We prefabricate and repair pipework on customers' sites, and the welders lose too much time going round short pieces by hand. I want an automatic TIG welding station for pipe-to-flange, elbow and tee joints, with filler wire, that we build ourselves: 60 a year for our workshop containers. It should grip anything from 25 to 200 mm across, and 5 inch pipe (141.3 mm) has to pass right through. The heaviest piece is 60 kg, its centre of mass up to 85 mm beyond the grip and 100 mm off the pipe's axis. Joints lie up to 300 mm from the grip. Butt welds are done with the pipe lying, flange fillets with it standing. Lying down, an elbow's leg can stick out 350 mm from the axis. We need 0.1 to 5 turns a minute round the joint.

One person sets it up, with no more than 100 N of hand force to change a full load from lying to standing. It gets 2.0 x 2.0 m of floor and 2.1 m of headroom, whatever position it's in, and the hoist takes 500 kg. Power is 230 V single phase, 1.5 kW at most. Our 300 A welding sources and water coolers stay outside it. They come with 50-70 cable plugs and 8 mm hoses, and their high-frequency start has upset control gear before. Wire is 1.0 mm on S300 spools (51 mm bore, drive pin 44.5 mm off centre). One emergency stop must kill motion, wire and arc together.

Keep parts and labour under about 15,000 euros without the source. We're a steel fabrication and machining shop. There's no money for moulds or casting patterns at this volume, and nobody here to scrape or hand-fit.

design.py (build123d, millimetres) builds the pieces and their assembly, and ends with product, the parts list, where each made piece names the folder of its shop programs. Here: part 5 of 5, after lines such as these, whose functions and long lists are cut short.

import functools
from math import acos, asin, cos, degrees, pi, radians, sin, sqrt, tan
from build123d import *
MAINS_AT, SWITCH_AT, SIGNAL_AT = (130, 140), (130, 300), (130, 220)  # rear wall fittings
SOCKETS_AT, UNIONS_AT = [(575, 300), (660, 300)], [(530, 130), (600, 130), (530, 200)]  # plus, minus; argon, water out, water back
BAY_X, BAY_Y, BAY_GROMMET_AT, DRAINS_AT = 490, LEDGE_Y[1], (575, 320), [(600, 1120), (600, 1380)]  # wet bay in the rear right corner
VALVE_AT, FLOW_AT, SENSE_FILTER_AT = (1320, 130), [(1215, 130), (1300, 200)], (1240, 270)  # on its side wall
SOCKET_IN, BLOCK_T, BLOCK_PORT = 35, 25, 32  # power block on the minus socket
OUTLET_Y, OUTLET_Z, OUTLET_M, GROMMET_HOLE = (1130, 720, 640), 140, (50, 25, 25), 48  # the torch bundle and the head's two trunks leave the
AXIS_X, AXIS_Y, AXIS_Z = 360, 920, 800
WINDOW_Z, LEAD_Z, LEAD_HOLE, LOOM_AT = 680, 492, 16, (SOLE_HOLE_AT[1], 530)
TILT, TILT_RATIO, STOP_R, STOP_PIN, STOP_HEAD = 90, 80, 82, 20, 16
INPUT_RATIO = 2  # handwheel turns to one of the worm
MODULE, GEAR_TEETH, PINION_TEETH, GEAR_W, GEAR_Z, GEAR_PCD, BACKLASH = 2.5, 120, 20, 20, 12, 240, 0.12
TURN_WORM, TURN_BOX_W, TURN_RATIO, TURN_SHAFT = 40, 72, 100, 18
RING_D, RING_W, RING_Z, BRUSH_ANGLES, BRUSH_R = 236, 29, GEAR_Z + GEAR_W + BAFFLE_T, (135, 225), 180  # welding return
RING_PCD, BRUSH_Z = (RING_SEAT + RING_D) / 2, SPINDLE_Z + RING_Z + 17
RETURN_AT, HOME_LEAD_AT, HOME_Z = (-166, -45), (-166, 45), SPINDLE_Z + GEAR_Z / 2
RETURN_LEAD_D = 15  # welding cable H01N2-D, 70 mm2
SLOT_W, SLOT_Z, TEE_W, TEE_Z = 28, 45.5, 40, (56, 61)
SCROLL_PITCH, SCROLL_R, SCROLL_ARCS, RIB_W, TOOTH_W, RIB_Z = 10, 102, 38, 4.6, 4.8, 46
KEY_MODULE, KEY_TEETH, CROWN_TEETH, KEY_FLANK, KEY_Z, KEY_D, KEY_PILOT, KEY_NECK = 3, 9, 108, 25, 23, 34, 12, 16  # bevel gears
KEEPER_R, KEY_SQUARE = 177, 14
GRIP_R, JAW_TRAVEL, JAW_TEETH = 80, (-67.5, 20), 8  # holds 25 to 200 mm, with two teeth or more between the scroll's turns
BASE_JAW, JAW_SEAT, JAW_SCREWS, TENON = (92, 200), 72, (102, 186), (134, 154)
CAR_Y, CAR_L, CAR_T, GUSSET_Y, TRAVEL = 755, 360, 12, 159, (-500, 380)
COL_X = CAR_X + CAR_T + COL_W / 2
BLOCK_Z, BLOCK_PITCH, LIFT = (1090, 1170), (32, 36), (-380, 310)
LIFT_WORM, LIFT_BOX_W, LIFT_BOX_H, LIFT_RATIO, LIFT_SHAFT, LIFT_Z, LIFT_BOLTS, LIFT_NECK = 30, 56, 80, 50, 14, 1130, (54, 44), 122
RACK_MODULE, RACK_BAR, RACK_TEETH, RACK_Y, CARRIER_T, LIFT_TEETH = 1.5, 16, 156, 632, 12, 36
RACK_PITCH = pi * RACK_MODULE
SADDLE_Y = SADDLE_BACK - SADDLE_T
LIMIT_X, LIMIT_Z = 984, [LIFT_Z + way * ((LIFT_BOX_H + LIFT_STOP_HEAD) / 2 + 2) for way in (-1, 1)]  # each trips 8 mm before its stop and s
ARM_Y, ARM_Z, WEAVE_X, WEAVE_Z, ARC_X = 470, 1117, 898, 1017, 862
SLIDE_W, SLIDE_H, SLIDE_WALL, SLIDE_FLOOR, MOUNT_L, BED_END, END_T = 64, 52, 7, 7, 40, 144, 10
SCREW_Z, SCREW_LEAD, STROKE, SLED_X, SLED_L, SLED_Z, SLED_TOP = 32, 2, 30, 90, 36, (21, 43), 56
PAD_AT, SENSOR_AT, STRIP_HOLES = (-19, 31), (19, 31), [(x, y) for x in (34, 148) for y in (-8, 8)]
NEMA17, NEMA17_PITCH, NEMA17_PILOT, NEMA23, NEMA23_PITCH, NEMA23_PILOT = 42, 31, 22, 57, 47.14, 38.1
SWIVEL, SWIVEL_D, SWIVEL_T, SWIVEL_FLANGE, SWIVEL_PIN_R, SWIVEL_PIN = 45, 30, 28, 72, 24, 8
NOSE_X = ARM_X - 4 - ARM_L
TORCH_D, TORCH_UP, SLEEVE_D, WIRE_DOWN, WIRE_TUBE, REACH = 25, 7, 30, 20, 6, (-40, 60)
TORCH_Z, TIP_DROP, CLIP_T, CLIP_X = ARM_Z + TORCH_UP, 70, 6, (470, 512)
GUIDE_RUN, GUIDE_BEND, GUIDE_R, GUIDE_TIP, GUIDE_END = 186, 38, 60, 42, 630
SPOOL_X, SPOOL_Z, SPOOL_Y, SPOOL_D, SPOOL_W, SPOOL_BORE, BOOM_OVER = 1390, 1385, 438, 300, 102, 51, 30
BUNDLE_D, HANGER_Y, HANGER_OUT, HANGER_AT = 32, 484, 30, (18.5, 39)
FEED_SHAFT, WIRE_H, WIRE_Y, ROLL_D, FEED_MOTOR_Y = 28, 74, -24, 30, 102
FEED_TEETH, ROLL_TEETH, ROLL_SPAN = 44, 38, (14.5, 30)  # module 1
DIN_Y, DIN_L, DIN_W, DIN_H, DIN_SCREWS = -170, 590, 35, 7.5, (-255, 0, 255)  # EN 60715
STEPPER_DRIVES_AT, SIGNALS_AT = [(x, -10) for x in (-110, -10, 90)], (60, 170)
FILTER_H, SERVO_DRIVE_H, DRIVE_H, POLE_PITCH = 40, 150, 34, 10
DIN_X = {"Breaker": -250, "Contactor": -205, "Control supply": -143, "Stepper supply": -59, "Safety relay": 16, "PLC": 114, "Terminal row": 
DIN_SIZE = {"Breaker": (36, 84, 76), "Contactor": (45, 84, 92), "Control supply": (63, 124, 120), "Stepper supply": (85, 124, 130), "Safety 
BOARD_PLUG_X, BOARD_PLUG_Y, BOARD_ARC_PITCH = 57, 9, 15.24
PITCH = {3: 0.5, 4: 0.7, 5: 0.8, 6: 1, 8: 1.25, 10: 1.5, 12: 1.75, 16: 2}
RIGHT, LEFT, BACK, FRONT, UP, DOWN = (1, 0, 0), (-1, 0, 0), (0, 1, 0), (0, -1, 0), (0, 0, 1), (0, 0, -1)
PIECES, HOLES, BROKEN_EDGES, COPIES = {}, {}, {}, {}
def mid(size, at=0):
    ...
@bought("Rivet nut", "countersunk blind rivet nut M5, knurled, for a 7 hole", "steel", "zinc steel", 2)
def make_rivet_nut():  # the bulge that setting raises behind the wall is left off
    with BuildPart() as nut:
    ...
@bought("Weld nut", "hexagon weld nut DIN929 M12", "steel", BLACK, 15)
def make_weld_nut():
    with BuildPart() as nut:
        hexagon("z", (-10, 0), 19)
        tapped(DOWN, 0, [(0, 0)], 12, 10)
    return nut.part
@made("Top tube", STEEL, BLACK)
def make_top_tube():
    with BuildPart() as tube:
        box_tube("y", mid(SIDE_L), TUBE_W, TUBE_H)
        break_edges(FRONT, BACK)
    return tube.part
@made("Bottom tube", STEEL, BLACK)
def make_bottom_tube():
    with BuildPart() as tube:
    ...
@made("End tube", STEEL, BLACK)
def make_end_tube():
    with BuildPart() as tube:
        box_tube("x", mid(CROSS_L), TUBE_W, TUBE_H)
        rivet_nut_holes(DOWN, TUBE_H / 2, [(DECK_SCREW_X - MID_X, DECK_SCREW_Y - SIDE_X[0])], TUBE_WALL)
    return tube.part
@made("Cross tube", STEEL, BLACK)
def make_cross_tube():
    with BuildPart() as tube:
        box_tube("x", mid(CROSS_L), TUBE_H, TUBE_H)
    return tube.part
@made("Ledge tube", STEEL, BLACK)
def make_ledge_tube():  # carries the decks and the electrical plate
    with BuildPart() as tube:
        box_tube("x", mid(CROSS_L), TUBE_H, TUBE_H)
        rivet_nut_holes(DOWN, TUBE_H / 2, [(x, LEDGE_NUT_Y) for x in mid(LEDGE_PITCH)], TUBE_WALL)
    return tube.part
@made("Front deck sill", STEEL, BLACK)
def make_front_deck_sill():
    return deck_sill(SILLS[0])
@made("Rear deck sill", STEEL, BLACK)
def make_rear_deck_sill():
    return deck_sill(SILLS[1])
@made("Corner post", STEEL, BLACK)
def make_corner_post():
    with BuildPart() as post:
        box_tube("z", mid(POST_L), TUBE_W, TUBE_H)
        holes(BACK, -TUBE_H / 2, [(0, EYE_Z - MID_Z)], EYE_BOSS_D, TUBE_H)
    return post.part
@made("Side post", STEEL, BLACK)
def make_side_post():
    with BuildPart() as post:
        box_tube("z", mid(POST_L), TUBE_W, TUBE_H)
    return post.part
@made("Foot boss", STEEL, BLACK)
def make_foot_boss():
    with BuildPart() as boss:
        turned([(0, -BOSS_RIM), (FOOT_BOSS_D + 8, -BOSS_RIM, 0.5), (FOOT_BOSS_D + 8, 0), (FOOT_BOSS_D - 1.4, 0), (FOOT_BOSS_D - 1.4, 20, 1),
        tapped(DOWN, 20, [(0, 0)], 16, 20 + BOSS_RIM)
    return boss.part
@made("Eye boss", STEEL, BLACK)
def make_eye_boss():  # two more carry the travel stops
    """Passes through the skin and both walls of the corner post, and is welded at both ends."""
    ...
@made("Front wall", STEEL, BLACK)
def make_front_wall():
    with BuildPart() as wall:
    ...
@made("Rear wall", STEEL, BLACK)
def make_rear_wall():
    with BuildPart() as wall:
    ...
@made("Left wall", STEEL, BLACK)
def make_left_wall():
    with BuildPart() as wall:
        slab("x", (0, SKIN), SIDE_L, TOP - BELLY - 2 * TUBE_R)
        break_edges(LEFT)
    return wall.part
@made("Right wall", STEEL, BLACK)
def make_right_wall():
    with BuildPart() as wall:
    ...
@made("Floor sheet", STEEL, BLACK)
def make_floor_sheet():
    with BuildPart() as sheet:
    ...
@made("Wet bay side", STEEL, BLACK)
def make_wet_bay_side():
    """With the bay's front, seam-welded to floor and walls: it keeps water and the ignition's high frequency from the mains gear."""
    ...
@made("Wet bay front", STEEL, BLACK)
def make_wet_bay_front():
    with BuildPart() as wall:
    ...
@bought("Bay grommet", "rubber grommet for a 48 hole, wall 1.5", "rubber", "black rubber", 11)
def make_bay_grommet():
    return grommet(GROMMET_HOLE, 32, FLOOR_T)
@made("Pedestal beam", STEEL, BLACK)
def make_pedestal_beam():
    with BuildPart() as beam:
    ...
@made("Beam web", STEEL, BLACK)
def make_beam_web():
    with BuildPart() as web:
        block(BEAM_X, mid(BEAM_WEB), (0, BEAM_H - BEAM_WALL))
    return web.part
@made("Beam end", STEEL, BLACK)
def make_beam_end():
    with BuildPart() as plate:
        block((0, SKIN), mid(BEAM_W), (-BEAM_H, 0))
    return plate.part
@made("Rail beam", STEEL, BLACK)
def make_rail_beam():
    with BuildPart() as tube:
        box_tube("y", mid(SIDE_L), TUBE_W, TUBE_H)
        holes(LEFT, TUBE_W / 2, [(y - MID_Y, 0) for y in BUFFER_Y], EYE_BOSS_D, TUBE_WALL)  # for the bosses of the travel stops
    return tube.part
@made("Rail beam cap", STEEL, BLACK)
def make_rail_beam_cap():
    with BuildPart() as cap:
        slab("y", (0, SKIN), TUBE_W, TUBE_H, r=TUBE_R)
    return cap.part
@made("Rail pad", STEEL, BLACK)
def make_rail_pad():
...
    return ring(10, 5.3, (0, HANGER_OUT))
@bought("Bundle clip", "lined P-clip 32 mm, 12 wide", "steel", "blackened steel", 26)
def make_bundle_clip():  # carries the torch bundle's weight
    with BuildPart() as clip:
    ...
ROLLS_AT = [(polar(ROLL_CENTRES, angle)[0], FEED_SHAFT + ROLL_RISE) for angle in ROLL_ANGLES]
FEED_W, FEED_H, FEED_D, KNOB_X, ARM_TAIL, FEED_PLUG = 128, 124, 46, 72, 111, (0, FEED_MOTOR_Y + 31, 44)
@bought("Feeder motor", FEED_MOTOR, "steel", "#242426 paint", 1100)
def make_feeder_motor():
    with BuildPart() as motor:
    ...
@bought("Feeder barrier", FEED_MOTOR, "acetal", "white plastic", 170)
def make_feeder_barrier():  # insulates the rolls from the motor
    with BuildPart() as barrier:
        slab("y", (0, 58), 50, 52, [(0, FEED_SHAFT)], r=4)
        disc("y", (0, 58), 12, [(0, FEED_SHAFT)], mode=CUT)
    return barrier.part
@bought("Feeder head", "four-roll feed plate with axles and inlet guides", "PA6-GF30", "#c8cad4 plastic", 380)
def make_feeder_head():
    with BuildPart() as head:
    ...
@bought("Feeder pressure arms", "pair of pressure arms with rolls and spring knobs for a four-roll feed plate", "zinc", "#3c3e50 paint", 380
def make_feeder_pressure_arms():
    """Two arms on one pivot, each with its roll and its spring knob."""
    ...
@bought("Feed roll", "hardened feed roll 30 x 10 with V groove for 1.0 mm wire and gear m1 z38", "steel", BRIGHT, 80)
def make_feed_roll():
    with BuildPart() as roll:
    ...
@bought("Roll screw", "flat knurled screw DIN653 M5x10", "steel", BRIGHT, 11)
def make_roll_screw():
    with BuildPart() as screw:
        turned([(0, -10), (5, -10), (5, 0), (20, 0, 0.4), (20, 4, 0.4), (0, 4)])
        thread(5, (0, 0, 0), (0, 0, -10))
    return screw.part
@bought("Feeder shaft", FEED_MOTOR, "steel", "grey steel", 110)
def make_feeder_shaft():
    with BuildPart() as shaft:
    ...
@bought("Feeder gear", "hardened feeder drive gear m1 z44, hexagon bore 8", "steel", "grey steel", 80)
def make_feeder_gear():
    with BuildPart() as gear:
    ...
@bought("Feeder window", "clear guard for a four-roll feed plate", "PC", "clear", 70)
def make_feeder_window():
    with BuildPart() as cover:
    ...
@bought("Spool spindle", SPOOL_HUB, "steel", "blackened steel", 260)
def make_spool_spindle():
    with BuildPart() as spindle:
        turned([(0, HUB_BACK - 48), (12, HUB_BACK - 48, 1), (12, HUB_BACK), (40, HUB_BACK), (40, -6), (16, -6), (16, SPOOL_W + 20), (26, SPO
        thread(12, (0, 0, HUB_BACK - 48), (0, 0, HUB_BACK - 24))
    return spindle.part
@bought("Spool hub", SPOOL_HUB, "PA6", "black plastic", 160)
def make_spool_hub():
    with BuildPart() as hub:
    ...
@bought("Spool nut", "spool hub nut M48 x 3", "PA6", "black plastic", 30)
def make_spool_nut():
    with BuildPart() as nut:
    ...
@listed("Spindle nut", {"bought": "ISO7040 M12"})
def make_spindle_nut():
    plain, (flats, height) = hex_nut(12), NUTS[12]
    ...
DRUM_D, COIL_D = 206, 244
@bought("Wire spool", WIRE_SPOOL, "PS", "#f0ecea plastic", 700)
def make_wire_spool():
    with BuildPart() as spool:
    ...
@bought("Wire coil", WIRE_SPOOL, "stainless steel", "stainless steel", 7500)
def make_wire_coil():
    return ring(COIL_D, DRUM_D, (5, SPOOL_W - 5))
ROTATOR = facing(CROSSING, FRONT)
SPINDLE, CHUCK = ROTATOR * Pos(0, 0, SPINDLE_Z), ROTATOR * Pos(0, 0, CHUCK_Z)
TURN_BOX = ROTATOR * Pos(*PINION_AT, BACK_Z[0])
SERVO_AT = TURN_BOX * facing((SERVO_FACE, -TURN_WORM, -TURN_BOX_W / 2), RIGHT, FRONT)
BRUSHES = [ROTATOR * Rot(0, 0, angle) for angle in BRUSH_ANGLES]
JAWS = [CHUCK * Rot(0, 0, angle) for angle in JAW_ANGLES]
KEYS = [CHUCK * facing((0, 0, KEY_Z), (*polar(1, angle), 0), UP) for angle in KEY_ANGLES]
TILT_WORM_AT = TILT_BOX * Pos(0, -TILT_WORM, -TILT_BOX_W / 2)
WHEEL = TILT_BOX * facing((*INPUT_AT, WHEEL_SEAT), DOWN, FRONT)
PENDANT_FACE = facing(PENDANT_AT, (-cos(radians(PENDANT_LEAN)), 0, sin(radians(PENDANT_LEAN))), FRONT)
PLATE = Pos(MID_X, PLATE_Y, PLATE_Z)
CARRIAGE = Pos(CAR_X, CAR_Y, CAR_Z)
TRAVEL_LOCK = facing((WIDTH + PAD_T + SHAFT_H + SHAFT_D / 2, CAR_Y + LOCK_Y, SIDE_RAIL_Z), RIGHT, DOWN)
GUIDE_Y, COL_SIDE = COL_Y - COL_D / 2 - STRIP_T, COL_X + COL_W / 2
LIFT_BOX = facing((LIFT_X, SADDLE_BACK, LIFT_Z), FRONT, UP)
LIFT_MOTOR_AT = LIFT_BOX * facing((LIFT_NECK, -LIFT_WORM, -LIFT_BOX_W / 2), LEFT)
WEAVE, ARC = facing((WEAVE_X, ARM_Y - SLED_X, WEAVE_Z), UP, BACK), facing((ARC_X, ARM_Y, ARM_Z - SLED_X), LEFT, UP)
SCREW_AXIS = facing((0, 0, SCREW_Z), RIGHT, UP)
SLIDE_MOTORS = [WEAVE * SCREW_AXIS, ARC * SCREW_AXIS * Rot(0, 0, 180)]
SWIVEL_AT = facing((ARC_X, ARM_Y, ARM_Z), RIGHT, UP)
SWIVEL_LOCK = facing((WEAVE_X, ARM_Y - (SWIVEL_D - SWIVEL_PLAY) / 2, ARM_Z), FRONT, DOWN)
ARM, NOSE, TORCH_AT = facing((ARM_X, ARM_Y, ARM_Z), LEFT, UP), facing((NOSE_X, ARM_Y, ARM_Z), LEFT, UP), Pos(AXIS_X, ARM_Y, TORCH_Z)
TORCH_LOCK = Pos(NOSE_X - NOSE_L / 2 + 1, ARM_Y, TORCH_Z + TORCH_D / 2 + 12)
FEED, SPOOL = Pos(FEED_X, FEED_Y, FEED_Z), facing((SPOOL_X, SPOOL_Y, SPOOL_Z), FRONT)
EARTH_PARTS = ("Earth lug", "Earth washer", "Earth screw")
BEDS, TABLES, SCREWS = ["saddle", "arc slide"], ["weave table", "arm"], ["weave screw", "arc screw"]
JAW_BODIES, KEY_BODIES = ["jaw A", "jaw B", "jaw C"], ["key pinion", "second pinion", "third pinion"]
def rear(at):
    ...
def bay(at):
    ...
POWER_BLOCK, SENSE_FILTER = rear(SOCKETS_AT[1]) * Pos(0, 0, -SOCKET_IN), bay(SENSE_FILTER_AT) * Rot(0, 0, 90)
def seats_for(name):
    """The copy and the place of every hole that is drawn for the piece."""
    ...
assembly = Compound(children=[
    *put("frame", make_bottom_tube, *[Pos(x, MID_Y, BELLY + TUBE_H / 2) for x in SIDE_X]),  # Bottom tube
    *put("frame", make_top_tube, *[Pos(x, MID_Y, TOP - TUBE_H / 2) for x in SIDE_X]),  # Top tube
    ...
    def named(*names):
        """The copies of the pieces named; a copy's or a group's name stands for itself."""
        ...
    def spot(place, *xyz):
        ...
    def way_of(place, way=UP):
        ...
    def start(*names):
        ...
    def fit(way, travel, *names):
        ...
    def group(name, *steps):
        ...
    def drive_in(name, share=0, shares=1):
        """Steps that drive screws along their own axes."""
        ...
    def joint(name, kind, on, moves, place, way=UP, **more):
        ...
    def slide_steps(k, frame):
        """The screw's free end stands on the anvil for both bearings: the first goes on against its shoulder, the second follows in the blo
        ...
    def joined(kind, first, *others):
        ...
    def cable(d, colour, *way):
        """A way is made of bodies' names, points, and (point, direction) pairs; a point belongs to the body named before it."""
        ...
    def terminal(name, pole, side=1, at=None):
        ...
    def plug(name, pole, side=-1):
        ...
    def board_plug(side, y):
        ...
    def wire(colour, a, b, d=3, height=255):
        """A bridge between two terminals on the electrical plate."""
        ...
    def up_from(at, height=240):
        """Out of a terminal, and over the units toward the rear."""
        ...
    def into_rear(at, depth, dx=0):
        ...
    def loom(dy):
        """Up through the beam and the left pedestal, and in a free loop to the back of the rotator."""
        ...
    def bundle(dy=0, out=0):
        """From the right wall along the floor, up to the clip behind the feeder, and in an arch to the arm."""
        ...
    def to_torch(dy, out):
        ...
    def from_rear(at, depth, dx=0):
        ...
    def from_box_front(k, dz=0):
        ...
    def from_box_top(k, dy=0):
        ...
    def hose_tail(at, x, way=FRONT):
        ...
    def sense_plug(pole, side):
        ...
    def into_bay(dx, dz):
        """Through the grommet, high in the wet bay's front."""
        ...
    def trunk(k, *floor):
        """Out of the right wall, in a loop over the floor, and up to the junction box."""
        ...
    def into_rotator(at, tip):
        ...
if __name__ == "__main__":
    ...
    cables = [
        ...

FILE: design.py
        *[wire("black", plug(k, 2, 1), terminal("Terminal row", k), 6, 200 + 8 * k) for k in range(3)], wire("black", plug("feeder", 2, 1), terminal("Terminal row", 3), 6, 190),
        wire("grey", terminal("PLC", 0), plug("servo", 3), 4, 290), wire("grey", terminal("PLC", 12), plug("feeder", 0), 4, 230), wire("grey", terminal("PLC", 10), plug("signals", 3, 1), 5, 230),
        *[wire("grey", plug(drive, 0, 1), plug("signals", k), 5, 175) for k, drive in enumerate((0, 1, 2, "feeder"))],
        wire("grey", terminal("PLC", 4), board_plug(1, -BOARD_PLUG_Y), 3, 234), wire("grey", terminal("Safety relay", 0), terminal("PLC", 4, -1), 4),
        cable(6, "grey", *up_from(terminal("PLC", 9)), (400, 900, 300), *into_rear(SIGNAL_AT, 20, 4)), cable(4, "yellow", *up_from(terminal("Safety relay", 2)), (370, 900, 300), *into_rear(SIGNAL_AT, 20, -4)),
        # into the wet bay: valve, flow switches and arc voltage
        *[cable(3, "grey", *up_from(terminal("PLC", pole), 226), *into_bay(10, dz), (625, at[0] - 50, (at[1] + BAY_GROMMET_AT[1]) / 2), (spot(bay(at), 0, 0, h + 20), LEFT), (spot(bay(at), 0, 0, h), LEFT))
          for pole, dz, at, h in zip((5, 7, 8), (4, -4, 0), (VALVE_AT, *FLOW_AT), (60, 30, 30))],
        *[cable(3, "white", *up_from(board_plug(-1, y), 190), *into_bay(dx, -11), (590 + dx, 1160, 285), *sense_plug(pole, 1)) for y, dx, pole in zip(mid(BOARD_ARC_PITCH), (0, 4), (1, 2))],
        *[cable(4, "white", "frame", (end, FRONT), (610, 1320, 262 + 10 * pole), *sense_plug(pole, -1)) for pole, end in ((3, spot(rear(SOCKETS_AT[0]), 10, 0, -SOCKET_IN)), (0, spot(POWER_BLOCK, 0, BLOCK_PORT / 2, -BLOCK_T)))],
        # rotator loom
        cable(RETURN_LEAD_D, "black", *from_rear(SOCKETS_AT[0], SOCKET_IN, -4), *[(at, FRONT) for at, _ in reversed(into_bay(-4, 2))], (480, 880, 240), (270, 830, 170), (160, 870, 220), *loom(-10),
              ((226, 1006, 810), UP), (218, 1061, 865), (205, 1116, 810), ((194, 1061, 755), FRONT), *into_rotator(RETURN_AT, 36), (spot(BRUSHES[1], BRUSH_R, -30, BRUSH_Z - 9), (0.4, 0, -0.9))),
        cable(9, "bright copper", "rotator", spot(BRUSHES[1], 160, -23, BRUSH_Z + 5), spot(ROTATOR, -168, 0, BRUSH_Z + 6), spot(BRUSHES[0], 160, 23, BRUSH_Z + 5)),
        *[cable(d, "black", *up_from(plug("servo", pole, 1), 262), *loom(dy), (238, 1065 + dy, 775), (285, 1145 + dy, 715), (spot(SERVO_AT, 0, 85, z), FRONT), (spot(SERVO_AT, 0, 42, z), FRONT)) for d, pole, dy, z in ((7, 0, 8, -80), (6, 2, 1, -108))],
        cable(3, "black", *up_from(terminal("PLC", 6)), (300, 700, 300), *loom(14), (226, 1055, 800), (205, 1060, 840), *into_rotator(HOME_LEAD_AT, 24), spot(ROTATOR, -174, 100, HOME_Z), spot(BRUSHES[0], BRUSH_R + 35, 16, HOME_Z),
              (spot(BRUSHES[0], BRUSH_R + 20, 0, HOME_Z), way_of(BRUSHES[0], LEFT))),
        # pendant
        cable(7, "black", *up_from(terminal("Safety relay", 1)), (250, 750, 300), (112, 935, 390), (84, 946, 455), (58, 934, LEAD_Z - 4), ((20, AXIS_Y, LEAD_Z), LEFT), ((2, AXIS_Y, LEAD_Z), LEFT), (-35, 920, 476), (-97, 920, 426), (-141, 900, 350),
              (-97, 880, 292), (-40, 890, 345), (-45, 925, 410), (-89, 960, 488), (-116, 985, 572), (-70, 990, 675), (-73, 995, 768), (spot(PENDANT_FACE, -70, -52, -16), way_of(PENDANT_FACE, BACK))),
        # torch bundle: its sleeve, the current in the water return hose, argon, and water out
        cable(BUNDLE_D, "black", *bundle()),
        cable(11, "red", "frame", (spot(POWER_BLOCK, 0, BLOCK_PORT, -BLOCK_T - 15), FRONT), (650, 1220, 220), *to_torch(0, 6)),
        cable(8, "red", "frame", (spot(POWER_BLOCK, 0, 2 * BLOCK_PORT, -BLOCK_T / 2), DOWN), (640, 1340, 180), (595, 1235, 185), ((550, 1205, 195), LEFT), hose_tail(FLOW_AT[1], -40, BACK)),
        *[cable(8, colour, *from_rear(union, 22)[:2], hose_tail(at, x)) for colour, union, at, x in (("red", UNIONS_AT[2], FLOW_AT[1], 40), ("black", UNIONS_AT[0], VALVE_AT, 35))],
        cable(8, "black", "frame", hose_tail(VALVE_AT, -35), hose_tail(FLOW_AT[0], 40)),
        cable(8, "black", "frame", hose_tail(FLOW_AT[0], -40), ((552, OUTLET_Y[0], FLOW_AT[0][1]), RIGHT), *to_torch(5, -5)),
        cable(8, "blue", *from_rear(UNIONS_AT[1], 22), (615, 1200, 120), *to_torch(-5, -5)),
        # motor trunk and signal trunk to the junction box, and the leads from there
        cable(14, "grey", "frame", (spot(PLATE, DIN_X["Terminal row"] + 30, DIN_Y, DIN_SIZE["Terminal row"][2]), UP), (660, 340, 240), (660, 620, 230), *trunk(0, (1000, 740, 30), (1180, 840, 60))),
        cable(12, "grey", "frame", (spot(PLATE, *SIGNALS_AT, DRIVE_H), UP), ((540, 600, 210), RIGHT), *trunk(1, (1000, 670, 30), (1215, 810, 60))),
        cable(5, "grey", *from_box_front(2), (1040, 430, 1013), (970, 352, 1040), (spot(SLIDE_MOTORS[0], 0, NEMA17 / 2 + 5, -35), LEFT)),
        cable(5, "grey", *from_box_front(1), (1055, 480, 975), (1005, 492, 968), (961, 505, 931), (877, 495, 872), "arc slide", (812, 488, 925), (spot(SLIDE_MOTORS[1], 0, NEMA17 / 2 + 3, -39), (0.4, 0, 0.9))),
        cable(3, "white", *from_box_front(0, 1.6), (1058, 482, 942), (1000, 500, 948), (905, 548, 955), (880, 575, 990), (879, 580, 1030), *[(spot(WEAVE, BED_END + END_T + x, *SENSOR_AT), FRONT) for x in (28, 13)]),
        cable(3, "white", *from_box_front(0, -1.6), (1062, 472, 940), (990, 482, 962), (880, 515, 960), "arc slide", (836, 520, 1020), ((832, 519, 1194), UP), ((831, 504, 1209), FRONT), (spot(ARC, BED_END + END_T + 13, *SENSOR_AT), DOWN)),
        *[cable(3, "black", *from_box_top(0, dy), (1075, 532, z_over), (1010, 510, z + 4), ((LIMIT_X, SADDLE_Y - 8, z), BACK)) for dy, z, z_over in zip((-1.6, 1.6), LIMIT_Z, (1092, 1120))],
        cable(5, "black", *from_box_top(1), (1097, 595, 1190), (1104, 560, 1222), (spot(FEED, *FEED_PLUG), FRONT)),
        cable(6, "black", *from_box_top(2), (1085, 650, 1200), (1052, 660, 1280), (spot(LIFT_MOTOR_AT, 0, NEMA23 / 2 + 5, -51), FRONT)),
        # filler wire: bare from the spool, then in its liner to the guide
        cable(1, "stainless steel", "saddle", ((SPOOL_X, SPOOL_Y - 70, SPOOL_Z - COIL_D / 2 - 0.5), LEFT), (spot(FEED, KNOB_X + 8, WIRE_Y, WIRE_H), LEFT)),
        cable(7, "black", "saddle", (spot(FEED, -KNOB_X - 20, WIRE_Y, WIRE_H), LEFT), (967, 365, 1260), (919, 385, 1308), (882, 420, 1325), (836, 460, 1302), (798, 490, 1240), "arm", (780, 510, 1157), ((756, 496, 1120), (-1, -0.9, -1)),
              "torch", ((GUIDE_END, ARM_Y, ARM_Z - WIRE_DOWN), LEFT))]

    product = {
        "name": "Automatic TIG pipe and flange welding station",
        "yearly": 60,
        "pieces": PIECES,
        "bodies": {body: [copy for copies in COPIES.values() for copy, on, _ in copies if on == body] for body in dict.fromkeys(on for copies in COPIES.values() for _, on, _ in copies)},
        "joins": [  # MAG welds, stitched on the long seams; each weldment is painted before anything is screwed to it
            *[seam for n in (1, 2) for seam in (
                *joined("weld", f"Bottom tube-{n}", "Cross tube", "Ledge tube-1", "Ledge tube-2", "Floor sheet", *[f"{piece}-{2 * n - k}" for piece in ("Corner post", "Side post", "Foot boss") for k in (0, 1)]),
                *joined("weld", f"Top tube-{n}", "End tube", "Ledge tube-3", "Ledge tube-4", *[f"{piece}-{2 * n - k}" for piece in ("Corner post", "Side post") for k in (0, 1)]))],
            *joined("weld", "Left wall-1", "Top tube-1", "Bottom tube-1"), *joined("weld", "Right wall-1", "Top tube-2", "Bottom tube-2", "Rail pad-2", *named("Corner post")[2:], *named("Side post")[2:]),
            *[[f"Eye boss-{n}", f"Corner post-{post}", "weld"] for n, post in enumerate((1, 3, 2, 4), 1)],
            *joined("weld", "Front deck sill-1", "Top tube-2", "End tube-1", "Ledge tube-3"), *joined("weld", "Rear deck sill-1", "Top tube-2", "End tube-2", "Ledge tube-4"),
            *joined("weld", "Wet bay side-1", "Floor sheet", "Cross tube-2", "Rear wall", "End tube-2", "Wet bay front"), *joined("weld", "Wet bay front-1", "Floor sheet", "Bottom tube-2", "Right wall", "Ledge tube-4"),
            *joined("weld", "Front wall-1", "Left wall", "Right wall", "End tube-1", "Cross tube-1", "Eye boss-1", "Eye boss-2"),
            *joined("weld", "Rear wall-1", "Left wall", "Right wall", "End tube-2", "Cross tube-2", "Eye boss-3", "Eye boss-4"),
            *joined("weld", "Rail beam-1", "Top tube-2", "Rail beam cap", "Rail pad-1", "Eye boss-5", "Eye boss-6"), *joined("weld", "Pedestal beam-1", "Beam web", "Beam end", "Weld nut"),
            ["Earth bar-1", "Cross tube-2", "weld"], *[[f"Rivet nut-{n}", host, "crimp"] for n, (host, _) in enumerate(seats_for("Rivet nut"), 1)],
            *[seam for n in (1, 2) for seam in joined("weld", f"Beam web-{n}", "Top tube-1", "Rail beam", f"Ledge tube-{n + 2}", "Beam end")],
            *joined("weld", "Left pedestal shell-1", "Pedestal sole-1", "Left bearing plate"), *joined("weld", "Right pedestal shell-1", "Pedestal sole-2", "Right bearing plate", "Pedestal cap"),
            ["Left bearing plate-1", "Pedestal sole-1", "weld"], ["Right bearing plate-1", "Pedestal sole-2", "weld"],
            *joined("weld", "Rotator back plate-1", "Rotator cheek"),
            *joined("weld", "Carriage top-1", "Carriage side", "Carriage gusset"), *joined("weld", "Carriage side-1", "Carriage gusset"),
            *joined("weld", "Column-1", "Column cap", "Stop boss"), ["Boom bush-1", "Spool boom-1", "weld"], ["Spool boom-1", "Boom root-1", "weld"], ["Boom plug-1", "Spool boom-1", "press"], *joined("press", "Rotator back plate-1", *named("Access plug")[:3]), ["Access plug-4", "Rotator cheek-2", "press"],
            # Dowels are m6 in reamed holes, and are drawn at their nominal size
            *joined("press", "Pedestal beam-1", "Pedestal dowel"), ["Tilt stop pin-1", "Rotator cheek-1", "press"], ["Swivel stop pin-1", "Swivel shaft-1", "press"], ["Clamp pin-1", "Rail clamp-1", "press"],
            *joined("press", "Spindle-1", "Spindle seal", "Return ring"), ["Insulating sleeve-1", "Arm nose-1", "press"],
            ["Trunnion bearing inner ring-1", "Drive trunnion-1", "press"], ["Trunnion bearing inner ring-2", "Idle trunnion-1", "press"],
            # The screw bearings are push fits, which their flanges and the lock nut hold
            *[[f"Screw bearing outer ring-{n}", f"Slide motor block-{(n + 1) // 2}", "press"] for n in (1, 2, 3, 4)],
            *[[f"Screw bearing inner ring-{n}", f"Ball screw-{(n + 1) // 2}", "press"] for n in (1, 2, 3, 4)],
            *[[f"Slide buffer-{2 * n - k}", f"{piece}-{n}", "glue"] for n in (1, 2) for k, piece in enumerate(("Slide end plate", "Slide motor block"))],
            *joined("snap", "DIN rail-1", *[f"{name}-1" for name in DIN_X], *named("End clamp")[:4]), *joined("snap", "Short DIN rail-1", "Contactor-2", *named("End clamp")[4:]), ["Pendant-1", "Pendant rest-1", "rests"]],  # the end clamps snap on and are then screwed tight
        "joints": [
            joint("tilt", "hinge", "frame", "rotator", ROTATOR, LEFT, range=[0, TILT], holds_by=["Tilt reducer-1", "Tilt worm wheel-1"]),
            joint("tilt worm", "hinge", "frame", "tilt worm", TILT_WORM_AT, RIGHT),
            joint("handwheel", "hinge", "frame", "handwheel", WHEEL),
            joint("chuck", "hinge", "rotator", "chuck", SPINDLE),
            joint("turn pinion", "hinge", "rotator", "turn pinion", TURN_BOX),
            joint("servo rotor", "hinge", "rotator", "servo rotor", SERVO_AT),
            joint("scroll", "hinge", "chuck", "scroll", CHUCK * Pos(0, 0, RIB_Z)),
            *[joint(body, "hinge", "chuck", body, key * Pos(0, 0, KEEPER_R)) for body, key in zip(KEY_BODIES, KEYS)],
            *[joint(body, "slide", "chuck", body, jaw * Pos(sum(BASE_JAW) / 2, 0, TEE_Z[0]), RIGHT, range=list(JAW_TRAVEL)) for body, jaw in zip(JAW_BODIES, JAWS)],
            joint("travel", "slide", "frame", "carriage", CARRIAGE, BACK, range=list(TRAVEL), after={"travel lock": 90}, holds_by=["Travel lock lever-1", "Round rail-2"]),
            # The three locks' ranges are their working throw: their screws can be wound right out
            joint("travel lock", "screw", "carriage", "travel lock", TRAVEL_LOCK, range=[0, 90], pitch=PITCH[10]),
            joint("lift", "slide", "carriage", "saddle", Pos(COL_X, GUIDE_Y, LIFT_Z), range=list(LIFT)),  # stop to stop; over clamped work, the taught height ends it sooner
            joint("lift pinion", "hinge", "saddle", "lift pinion", LIFT_BOX),
            joint("lift rotor", "hinge", "saddle", "lift rotor", LIFT_MOTOR_AT),
            joint("weave", "slide", "saddle", "weave table", WEAVE * Pos(SLED_X, 0, SCREW_Z), RIGHT, range=[-STROKE, STROKE]),
            joint("weave screw", "hinge", "saddle", "weave screw", WEAVE * SCREW_AXIS),
            joint("swivel", "hinge", "weave table", "arc slide", SWIVEL_AT, range=[-SWIVEL, SWIVEL], after={"swivel lock": 90}, holds_by=["Swivel lock lever-1", "Swivel shaft-1"]),
            joint("swivel lock", "screw", "weave table", "swivel lock", SWIVEL_LOCK, range=[0, 90], pitch=PITCH[8]),
            joint("arc length", "slide", "arc slide", "arm", ARC * Pos(SLED_X, 0, SCREW_Z), RIGHT, range=[-STROKE, STROKE]),
            joint("arc screw", "hinge", "arc slide", "arc screw", ARC * SCREW_AXIS),
            joint("torch reach", "slide", "arm", "torch", Pos(NOSE_X, ARM_Y, TORCH_Z), RIGHT, range=list(REACH), after={"torch lock": 180}, holds_by=["Torch lock screw-1", "Torch body-1"]),
            joint("torch lock", "screw", "arm", "torch lock", TORCH_LOCK, range=[0, 180], pitch=PITCH[6]),
            joint("wire feed", "hinge", "saddle", "feeder shaft", FEED * Pos(0, 0, FEED_SHAFT), BACK),
            *[joint(body, "hinge", "saddle", body, FEED * Pos(x, WIRE_Y, z), BACK) for body, (x, z) in zip(("front feed roll", "rear feed roll"), ROLLS_AT)],
            joint("spool", "hinge", "saddle", "spool", SPOOL, DOWN, holds_by=["Spool spindle-1", "Spool hub-1"])],

        "stops": [
            *[{"joint": "tilt", "at": at, "between": ["Tilt stop pin-1", f"Tilt stop screw-{n}"]} for n, at in enumerate((0, TILT), 1)],
            *[{"joint": "travel", "at": at, "between": [f"Carriage gusset-{n}", f"Travel buffer-{n}"]} for n, at in enumerate(TRAVEL, 1)],
            *[{"joint": "lift", "at": at, "between": ["Lift reducer-1", f"Lift stop screw-{n}"]} for n, at in enumerate(LIFT, 1)],
            *[{"joint": name, "at": at, "between": [f"Slide table-{n}", f"Slide buffer-{2 * n - 1 + k}"]} for n, name in enumerate(("weave", "arc length"), 1) for k, at in enumerate((-STROKE, STROKE))],
            *[{"joint": "swivel", "at": at, "between": ["Swivel stop pin-1", "Swivel block-1"]} for at in (-SWIVEL, SWIVEL)],
            *[{"joint": "torch reach", "at": at, "between": [copy, "Insulating sleeve-1"]} for at, copy in zip(REACH, ("Torch hose nut-1", "Wire guide clip-2"))]],
        "couples": [
            {"follows": "tilt worm", "drive": "tilt", "ratio": TILT_RATIO, "between": ["Tilt worm-1", "Tilt worm wheel-1"], "unit": True},
            {"follows": "handwheel", "drive": "tilt worm", "ratio": INPUT_RATIO, "between": ["Tilt input shaft-1", "Tilt worm-1"], "unit": True},
            {"follows": "turn pinion", "drive": "chuck", "ratio": -GEAR_TEETH / PINION_TEETH, "between": ["Turn pinion-1", "Ring gear-1"]},
            {"follows": "servo rotor", "drive": "turn pinion", "ratio": TURN_RATIO, "between": ["Turn worm-1", "Turn output shaft-1"], "unit": True},
            {"follows": "scroll", "drive": KEY_BODIES[0], "ratio": -KEY_TEETH / CROWN_TEETH, "between": ["Scroll-1", "Chuck pinion-1"]},
            *[{"follows": body, "drive": "scroll", "ratio": -CROWN_TEETH / KEY_TEETH, "between": [f"Chuck pinion-{n}", "Scroll-1"]} for n, body in enumerate(KEY_BODIES[1:], 2)],
            *[{"follows": body, "drive": "scroll", "ratio": -SCROLL_PITCH / 360, "between": [f"Base {body}-1", "Scroll-1"]} for body in JAW_BODIES],
            {"follows": "lift pinion", "drive": "lift", "ratio": 360 / (RACK_PITCH * LIFT_TEETH), "between": ["Lift pinion-1", "Lift rack-1"]},
            {"follows": "lift rotor", "drive": "lift pinion", "ratio": LIFT_RATIO, "between": ["Lift worm-1", "Lift output shaft-1"], "unit": True},
            *[{"follows": screw, "drive": name, "ratio": -360 / SCREW_LEAD, "between": [f"Ball screw-{n}", f"Ball nut-{n}"], "unit": True} for n, (screw, name) in enumerate(zip(SCREWS, ("weave", "arc length")), 1)],
            *[{"follows": body, "drive": "wire feed", "ratio": -FEED_TEETH / ROLL_TEETH, "between": [f"Feed roll-{n}", "Feeder gear-1"]} for n, body in enumerate(("front feed roll", "rear feed roll"), 1)]],
        "drives": [
            {"joint": "chuck", "by": ["Servo motor-1", "Servo rotor-1"], "rated": 100, "peak": 170, "speed": 30},
            {"joint": "lift", "by": ["Lift motor-1", "Lift rotor-1"], "rated": 600, "peak": 900, "speed": 25},
            # The drives limit the current: chuck and lift to what their reducers bear, the slides to what their screw bearings bear.
            {"joint": "weave", "by": ["Slide motor-1", "Slide rotor-1"], "rated": 150, "peak": 250, "speed": 40},
            {"joint": "arc length", "by": ["Slide motor-2", "Slide rotor-2"], "rated": 150, "peak": 250, "speed": 20},
            {"joint": "wire feed", "by": ["Feeder motor-1", "Feeder shaft-1"], "rated": 4, "peak": 8, "speed": 180}],
        "tools": [{"on": "Tungsten-1", "at": spot(TORCH_AT, 0, 0, -TIP_DROP), "payload_kg": 0}, {"on": "Top jaw-1", "at": spot(ROTATOR, 100, 0, 300), "payload_kg": 60}],  # the work's centre: 100 off the spindle, 300 from the tilt axis
        "carries": [{"on": named("Top jaw"), "newtons": 600}],
        "tolerances": {"together": [["Pedestal sole", "Pedestal beam"]]},
        "cables": cables,
        "order": [
            start("Bottom tube-1"), fit(RIGHT, 60, "Cross tube", "Ledge tube-1", "Ledge tube-2"), fit(RIGHT, 60, "Bottom tube-2"), fit(DOWN, 40, "Foot boss"), fit(UP, 30, "Earth bar"),
            fit(DOWN, 30, "Floor sheet"), fit(UP, 60, "Corner post", "Side post"), fit(UP, 60, "Wet bay side"), fit(UP, 60, "Wet bay front"),
            fit(UP, 60, "Top tube"), fit(UP, 60, "End tube", "Ledge tube-3", "Ledge tube-4"), fit(UP, 30, "Front deck sill", "Rear deck sill"),
            fit(LEFT, 30, "Left wall"), fit(RIGHT, 30, "Right wall"), fit(FRONT, 30, "Front wall"), fit(BACK, 30, "Rear wall"),
            fit(FRONT, 70, "Eye boss-1", "Eye boss-2"), fit(BACK, 70, "Eye boss-3", "Eye boss-4"),
            fit(UP, 60, "Rail beam"), fit(FRONT, 30, "Rail beam cap-1"), fit(BACK, 30, "Rail beam cap-2"), fit(UP, 80, "Beam web"), fit(RIGHT, 70, "Eye boss-5", "Eye boss-6"),
            group("beam plate", start("Pedestal beam"), fit(DOWN, 20, "Weld nut")), fit(UP, 30, "@beam plate"), fit(LEFT, 30, "Beam end"),
            fit(UP, 40, "Rail pad-1"), fit(RIGHT, 40, "Rail pad-2"), *[fit(way_of(place), 20, copy) for copy, _, place in COPIES["Rivet nut"]],
            *[step for n in range(1, 5) for step in (group(f"foot {n}", start(f"Levelling foot-{n}", f"Foot stud-{n}"), fit(UP, 60, f"Foot nut-{n}")), fit(DOWN, 50, f"@foot {n}"))],
            fit(FRONT, 40, "Lifting eye-1", "Lifting eye-2"), fit(BACK, 40, "Lifting eye-3", "Lifting eye-4"),
            {"put": ["Fan-1"], "path": [[0, 100, 0], [0, 0, 320]]}, fit(FRONT, 30, "Fan guard"), *drive_in("Fan screw"), fit(RIGHT, 30, "Bundle gland", "Trunk gland-3", "Trunk gland-4"),
            {"put": named("Bundle gland nut", "Trunk gland nut"), "path": [[-150, 0, 0], [0, 0, 330]]},
            fit(BACK, 70, "Main switch", "Signal socket", "Welding socket", "Hose union", "Mains inlet"), {"put": named("Switch nut", "Socket nut", "Union nut", "Inlet nut"), "path": [[0, -150, 0], [0, 0, 330]]},
            *[{"put": named(*names), "path": [[100, 0, 0], [0, 0, 330]]} for names in (("Gas valve", "Flow switch", "Sense filter"), (BAY_SCREW,))],
            *[{"put": named(name), "path": [[0, y, 0], [0, 0, 330]]} for name, y in (("Bay grommet", 60), ("Power block", -100), ("Power block screw", -100))],

            group("positioner",
                  start("Rotator back plate"), fit(FRONT, 40, "Rotator cheek"), fit(RIGHT, 40, "Tilt stop pin"),
                  fit(LEFT, 30, "Drive trunnion"), fit(RIGHT, 30, "Idle trunnion"), *drive_in("Trunnion screw, thread lock"),
                  *[fit(way, 160, f"Trunnion bearing outer ring-{n}", f"Trunnion bearing inner ring-{n}") for n, way in enumerate((LEFT, RIGHT), 1)], fit(BACK, 30, "Trunnion key"),
                  fit(FRONT, 120, "Main bearing outer ring", "Main bearing inner ring"), *drive_in("Main bearing screw"),
                  group("home switch", start("Brush post-1"), fit(way_of(BRUSHES[0], RIGHT), 80, "Chuck home switch")), fit(FRONT, 120, "@home switch"), fit(FRONT, 120, "Brush post-2"), *drive_in("Post screw"),
                  group("turn drive", start("Turn reducer", "Turn output shaft", "Turn worm"), fit(LEFT, 50, "Servo motor", "Servo rotor"), *drive_in("Servo screw")),
                  fit(BACK, 100, "@turn drive"), *drive_in("Turn reducer screw"), fit(FRONT, 80, "Turn pinion"), fit(FRONT, 60, "Shaft end washer-2"), *drive_in("Shaft end screw, thread lock", 1, 3),
                  group("spindle", start("Spindle"), fit(FRONT, 80, "Ring gear"), *drive_in("Gear screw"), fit(FRONT, 60, "Grease baffle"), fit(FRONT, 60, "Return ring"), *drive_in("Return ring screw")),
                  fit(FRONT, 100, "@spindle"), *drive_in("Spindle screw"),
                  *[fit(FRONT, 60, f"Brush holder-{n}", f"Return brush-{n}", f"Brush spring-{n}") for n in (1, 2)], *drive_in("Holder screw, thread lock"), fit(BACK, 30, "Return gland", "Box gland-7", "Loom clip"),
                  fit(FRONT, 30, "Spindle seal"), fit(FRONT, 30, "Face plate"), *drive_in("Face plate screw"),
                  group("scroll chuck", start("Chuck body", "Chuck oiler", "Scroll", "Chuck pinion", *[f"Base {body}" for body in JAW_BODIES]),
                        fit(FRONT, 30, "Top jaw"), *drive_in("Inner jaw screw"), *drive_in("Outer jaw screw")),
                  fit(FRONT, 60, "@scroll chuck"), *drive_in("Chuck screw, thread lock"), fit(BACK, 15, *named("Access plug")[:3]), fit(LEFT, 15, "Access plug-4"),
                  fit(UP, 100, "Rotator hood-1"), fit(DOWN, 100, "Rotator hood-2"), *drive_in("Hood screw"),
                  fit(UP, 230, "Rotator cover-1"), fit(DOWN, 230, "Rotator cover-2"), *drive_in("Cover screw, thread lock"),
                  group("left pedestal", start("Pedestal sole-1"), fit(UP, 30, "Left pedestal shell"), fit(RIGHT, 40, "Left bearing plate"), fit(RIGHT, 30, "Loom grommet"), fit(LEFT, 30, "Lead grommet"),
                        fit(RIGHT, 30, "Bearing flange-1"), fit(LEFT, 140, "Tilt reducer", "Tilt worm wheel", "Tilt worm", "Tilt input shaft"), *drive_in("Tilt reducer screw")),
                  fit(LEFT, 160, "@left pedestal"),
                  group("right pedestal", start("Pedestal sole-2"), fit(UP, 30, "Right pedestal shell"), fit(LEFT, 40, "Right bearing plate"), fit(UP, 30, "Pedestal cap"),
                        fit(LEFT, 30, "Bearing flange-2"), *drive_in("Flange screw"), *drive_in("Tilt stop screw")),
                  fit(RIGHT, 60, "@right pedestal")),
            fit(UP, 60, "@positioner"),
            *[{"put": [copy for copy, _, place in COPIES[name] if (place.position.Y - AXIS_Y) * side > 0], "path": [[0, 0, 60], [0, 800 * side, 0]]} for name in ("Pedestal screw", "Pedestal dowel") for side in (-1, 1)],
            fit(LEFT, 40, "Handwheel"), fit(LEFT, 110, "Shaft end washer-1"), *drive_in("Shaft end screw, thread lock", 0, 3),

            fit(UP, 40, "Round rail-1"), fit(RIGHT, 40, "Round rail-2"), *drive_in("Rail screw"),
            group("travel carriage", start("Carriage side"), fit(UP, 30, "Carriage top"), fit(LEFT, 160, "Carriage gusset"),
                  group("lock", start("Rail clamp"), fit(RIGHT, 30, "Clamp pin")), fit(LEFT, 40, "@lock"),
                  *[fit(DOWN if n < 3 else LEFT, 60, f"Bushing block-{n}", f"Ball bushing-{n}") for n in range(1, 5)], *drive_in("Bushing screw, thread lock"), *drive_in("Side bushing screw")),
            fit(FRONT, 1000, "@travel carriage"), fit(RIGHT, 40, "Travel buffer"), *drive_in("Travel stop screw"), fit(RIGHT, 50, "Travel lock lever"),
            group("column", start("Column"), fit(UP, 30, "Column cap"), fit(RIGHT, 30, "Stop boss"), fit(FRONT, 30, "Guide strip"), *drive_in("Strip screw"), fit(FRONT, 30, "Lift rail"), *drive_in("Lift rail screw"),
                  fit(RIGHT, 30, "Rack carrier"), *drive_in("Carrier screw"), fit(RIGHT, 30, "Lift rack"), *drive_in("Rack screw")),
            fit(RIGHT, 60, "@column"), *drive_in("Column screw, thread lock"),
            group("lift saddle", start("Saddle"), fit(BACK, 40, "Lift block"), *drive_in("Saddle screw"), fit(FRONT, 30, "Slide shelf"), *drive_in("Shelf screw"),
                  fit(BACK, 40, "Lift reducer", "Lift output shaft", "Lift worm"), *drive_in("Lift reducer screw, thread lock"), fit(FRONT, 80, "Lift limit switch"),
                  group("boom", start("Boom root"), fit(RIGHT, 30, "Spool boom"), fit(FRONT, 40, "Boom bush"), fit(UP, 20, "Boom plug")), fit(FRONT, 40, "@boom"), *drive_in("Boom screw"),
                  fit(UP, 40, "Lift motor", "Lift rotor"), *drive_in("Lift motor screw")),
            fit(UP, 560, "@lift saddle"), fit(BACK, 110, "Lift pinion"), fit(BACK, 90, "Shaft end washer-3"), *drive_in("Shaft end screw, thread lock", 2, 3),
            fit(BACK, 110, "Pinion guard"), *drive_in("Guard screw"),
            *[step for n in (1, 2) for step in (group(f"lift stop {n}", start(f"Lift stop screw-{n}"), fit(LEFT, 30, f"Lift stop nut-{n}")), fit(RIGHT, 40, f"@lift stop {n}"))],
            fit(RIGHT, 60, "Junction box"), *drive_in("Box screw"), fit(FRONT, 20, "Box gland-1", "Box gland-2", "Box gland-3"), fit(UP, 20, "Box gland-4", "Box gland-5", "Box gland-6"), fit(BACK, 30, "Trunk gland-1", "Trunk gland-2"),
            fit(RIGHT, 30, "Junction box lid"), *drive_in("Lid screw"),
            group("slides", *slide_steps(0, WEAVE), fit(UP, 30, "Swivel block"), *drive_in("Swivel block screw"),
                  group("arc length slide", *slide_steps(1, ARC), fit(RIGHT, 30, "Swivel shaft"), *drive_in("Arc bed screw"), fit(RIGHT, 60, "Swivel stop pin"), fit(LEFT, 30, "Arm spigot"), *drive_in("Arm spigot screw")),
                  fit(LEFT, 70, "@arc length slide"), fit(RIGHT, 30, "Swivel cap"), *drive_in("Swivel cap screw"), fit(FRONT, 40, "Swivel lock lever", "Swivel lock button")),
            fit(FRONT, 200, "@slides"), *drive_in("Weave bed screw"), fit(LEFT, 40, "Arm tube"), *drive_in("Arm root screw, thread lock"),
            group("torch set", start("Torch body", "Torch head", "Gas cup", "Tungsten", "Back cap"),
                  group("guide", start("Wire guide"), fit(RIGHT, 220, "Wire guide clip-1"), fit(RIGHT, 220, "Wire guide clip-2")), fit(RIGHT, 220, "@guide"), *drive_in("Clip screw"),
                  group("nose", start("Arm nose"), fit(LEFT, 50, "Insulating sleeve")), fit(RIGHT, 110, "@nose"), fit(RIGHT, 30, "Torch hose nut"), *drive_in("Torch lock screw")),
            fit(LEFT, 100, "@torch set"), *drive_in("Arm nose screw, thread lock"),
            group("feeder", start("Feeder motor", "Feeder barrier", "Feeder shaft"), fit(FRONT, 40, "Feeder head"), fit(FRONT, 40, "Feeder gear"), *drive_in("Feeder gear screw, thread lock"),
                  fit(FRONT, 40, "Feed roll"), *drive_in("Roll screw"), fit(FRONT, 40, "Feeder pressure arms"), *drive_in("Pivot screw"),
                  fit(FRONT, 40, "Feeder window"), *drive_in("Window screw"), fit(DOWN, 30, "Feeder tray"), *drive_in("Feeder screw"), fit(RIGHT, 40, "Clip spacer"), fit(RIGHT, 30, "Bundle clip"), *drive_in("Bundle clip screw, thread lock")),
            fit(UP, 40, "Boom clamp-1", "Boom clamp-2"), fit(UP, 60, "@feeder"), fit(DOWN, 40, "Boom clamp-3", "Boom clamp-4"), *drive_in("Boom clamp screw"),
            fit(FRONT, 70, "Spool spindle", "Spool hub"), fit(BACK, 30, "Spindle nut"), fit(FRONT, 150, "Wire spool", "Wire coil"), fit(FRONT, 50, "Spool nut"),

            group("electrics", start("Electrical plate"), fit(UP, 30, "DIN rail", "Short DIN rail"), *drive_in("DIN rail screw"),
                  fit(UP, 30, "Mains filter", "Servo drive", "Stepper drive", "Feeder drive", "Signal terminals", "Board standoff"), *drive_in("Unit screw, nylon patch"),
                  *[fit(UP, 160, f"{name}-1") for name in EARTH_PARTS],
                  fit(UP, 60, "Arc voltage board"), *drive_in("Board screw"), fit(UP, 40, *DIN_X), fit(UP, 40, "End clamp")),
            {"put": ["@electrics"], "path": [[0, 0, 330], [-760, 0, 0]]}, *drive_in("Plate screw"),
            *[{"put": named(name)[1:], "path": [[0, 0, 20], [0, -200, 0], [0, 0, 330]]} for name in EARTH_PARTS],
            fit(LEFT, 740, "Front deck", "Rear deck"), fit(UP, 160, *named("Bonding washer")[:6]), *drive_in("Deck screw"),
            fit(BACK, 40, "Service panel"), fit(BACK, 40, *named("Bonding washer")[6:]), *drive_in("Panel screw"),
            fit(LEFT, 80, "Pendant rest"), *drive_in("Rest screw"),
            fit(way_of(PENDANT_FACE, BACK), 140, "Pendant", "Pendant keypad", "Pendant screen", "Jog wheel", "Emergency stop button"), fit(FRONT, 60, "Workpiece")],
        "show": [
            {"move": {"lift": -180}, "seconds": 1.2},
            {"move": {"arc length": -16}, "seconds": 0.4},
            *[{"move": {"chuck": 62 * k, "weave": 3 + 3 * (-1) ** k, "wire feed": 240 * k, "spool": 33 * k}, "seconds": 0.5, "steady": True} for k in range(1, 7)],
            {"move": {"arc length": 20, "lift": 260, "weave": 0, "travel lock": 90, "swivel lock": 90}, "seconds": 1.4},
            {"move": {"tilt": TILT, "travel": 320, "swivel": SWIVEL}, "seconds": 1.8},
            {"move": {"lift": 126, "arc length": 0, "travel lock": 0, "swivel lock": 0}, "seconds": 0.8},
            {"move": {"weave": STROKE}, "seconds": 0.4},
            {"move": {"chuck": 720, "wire feed": 2880, "spool": 396}, "seconds": 2, "steady": True}],
        "spec": {"grams": 390000, "volts": 230, "watts": 1500},
    }
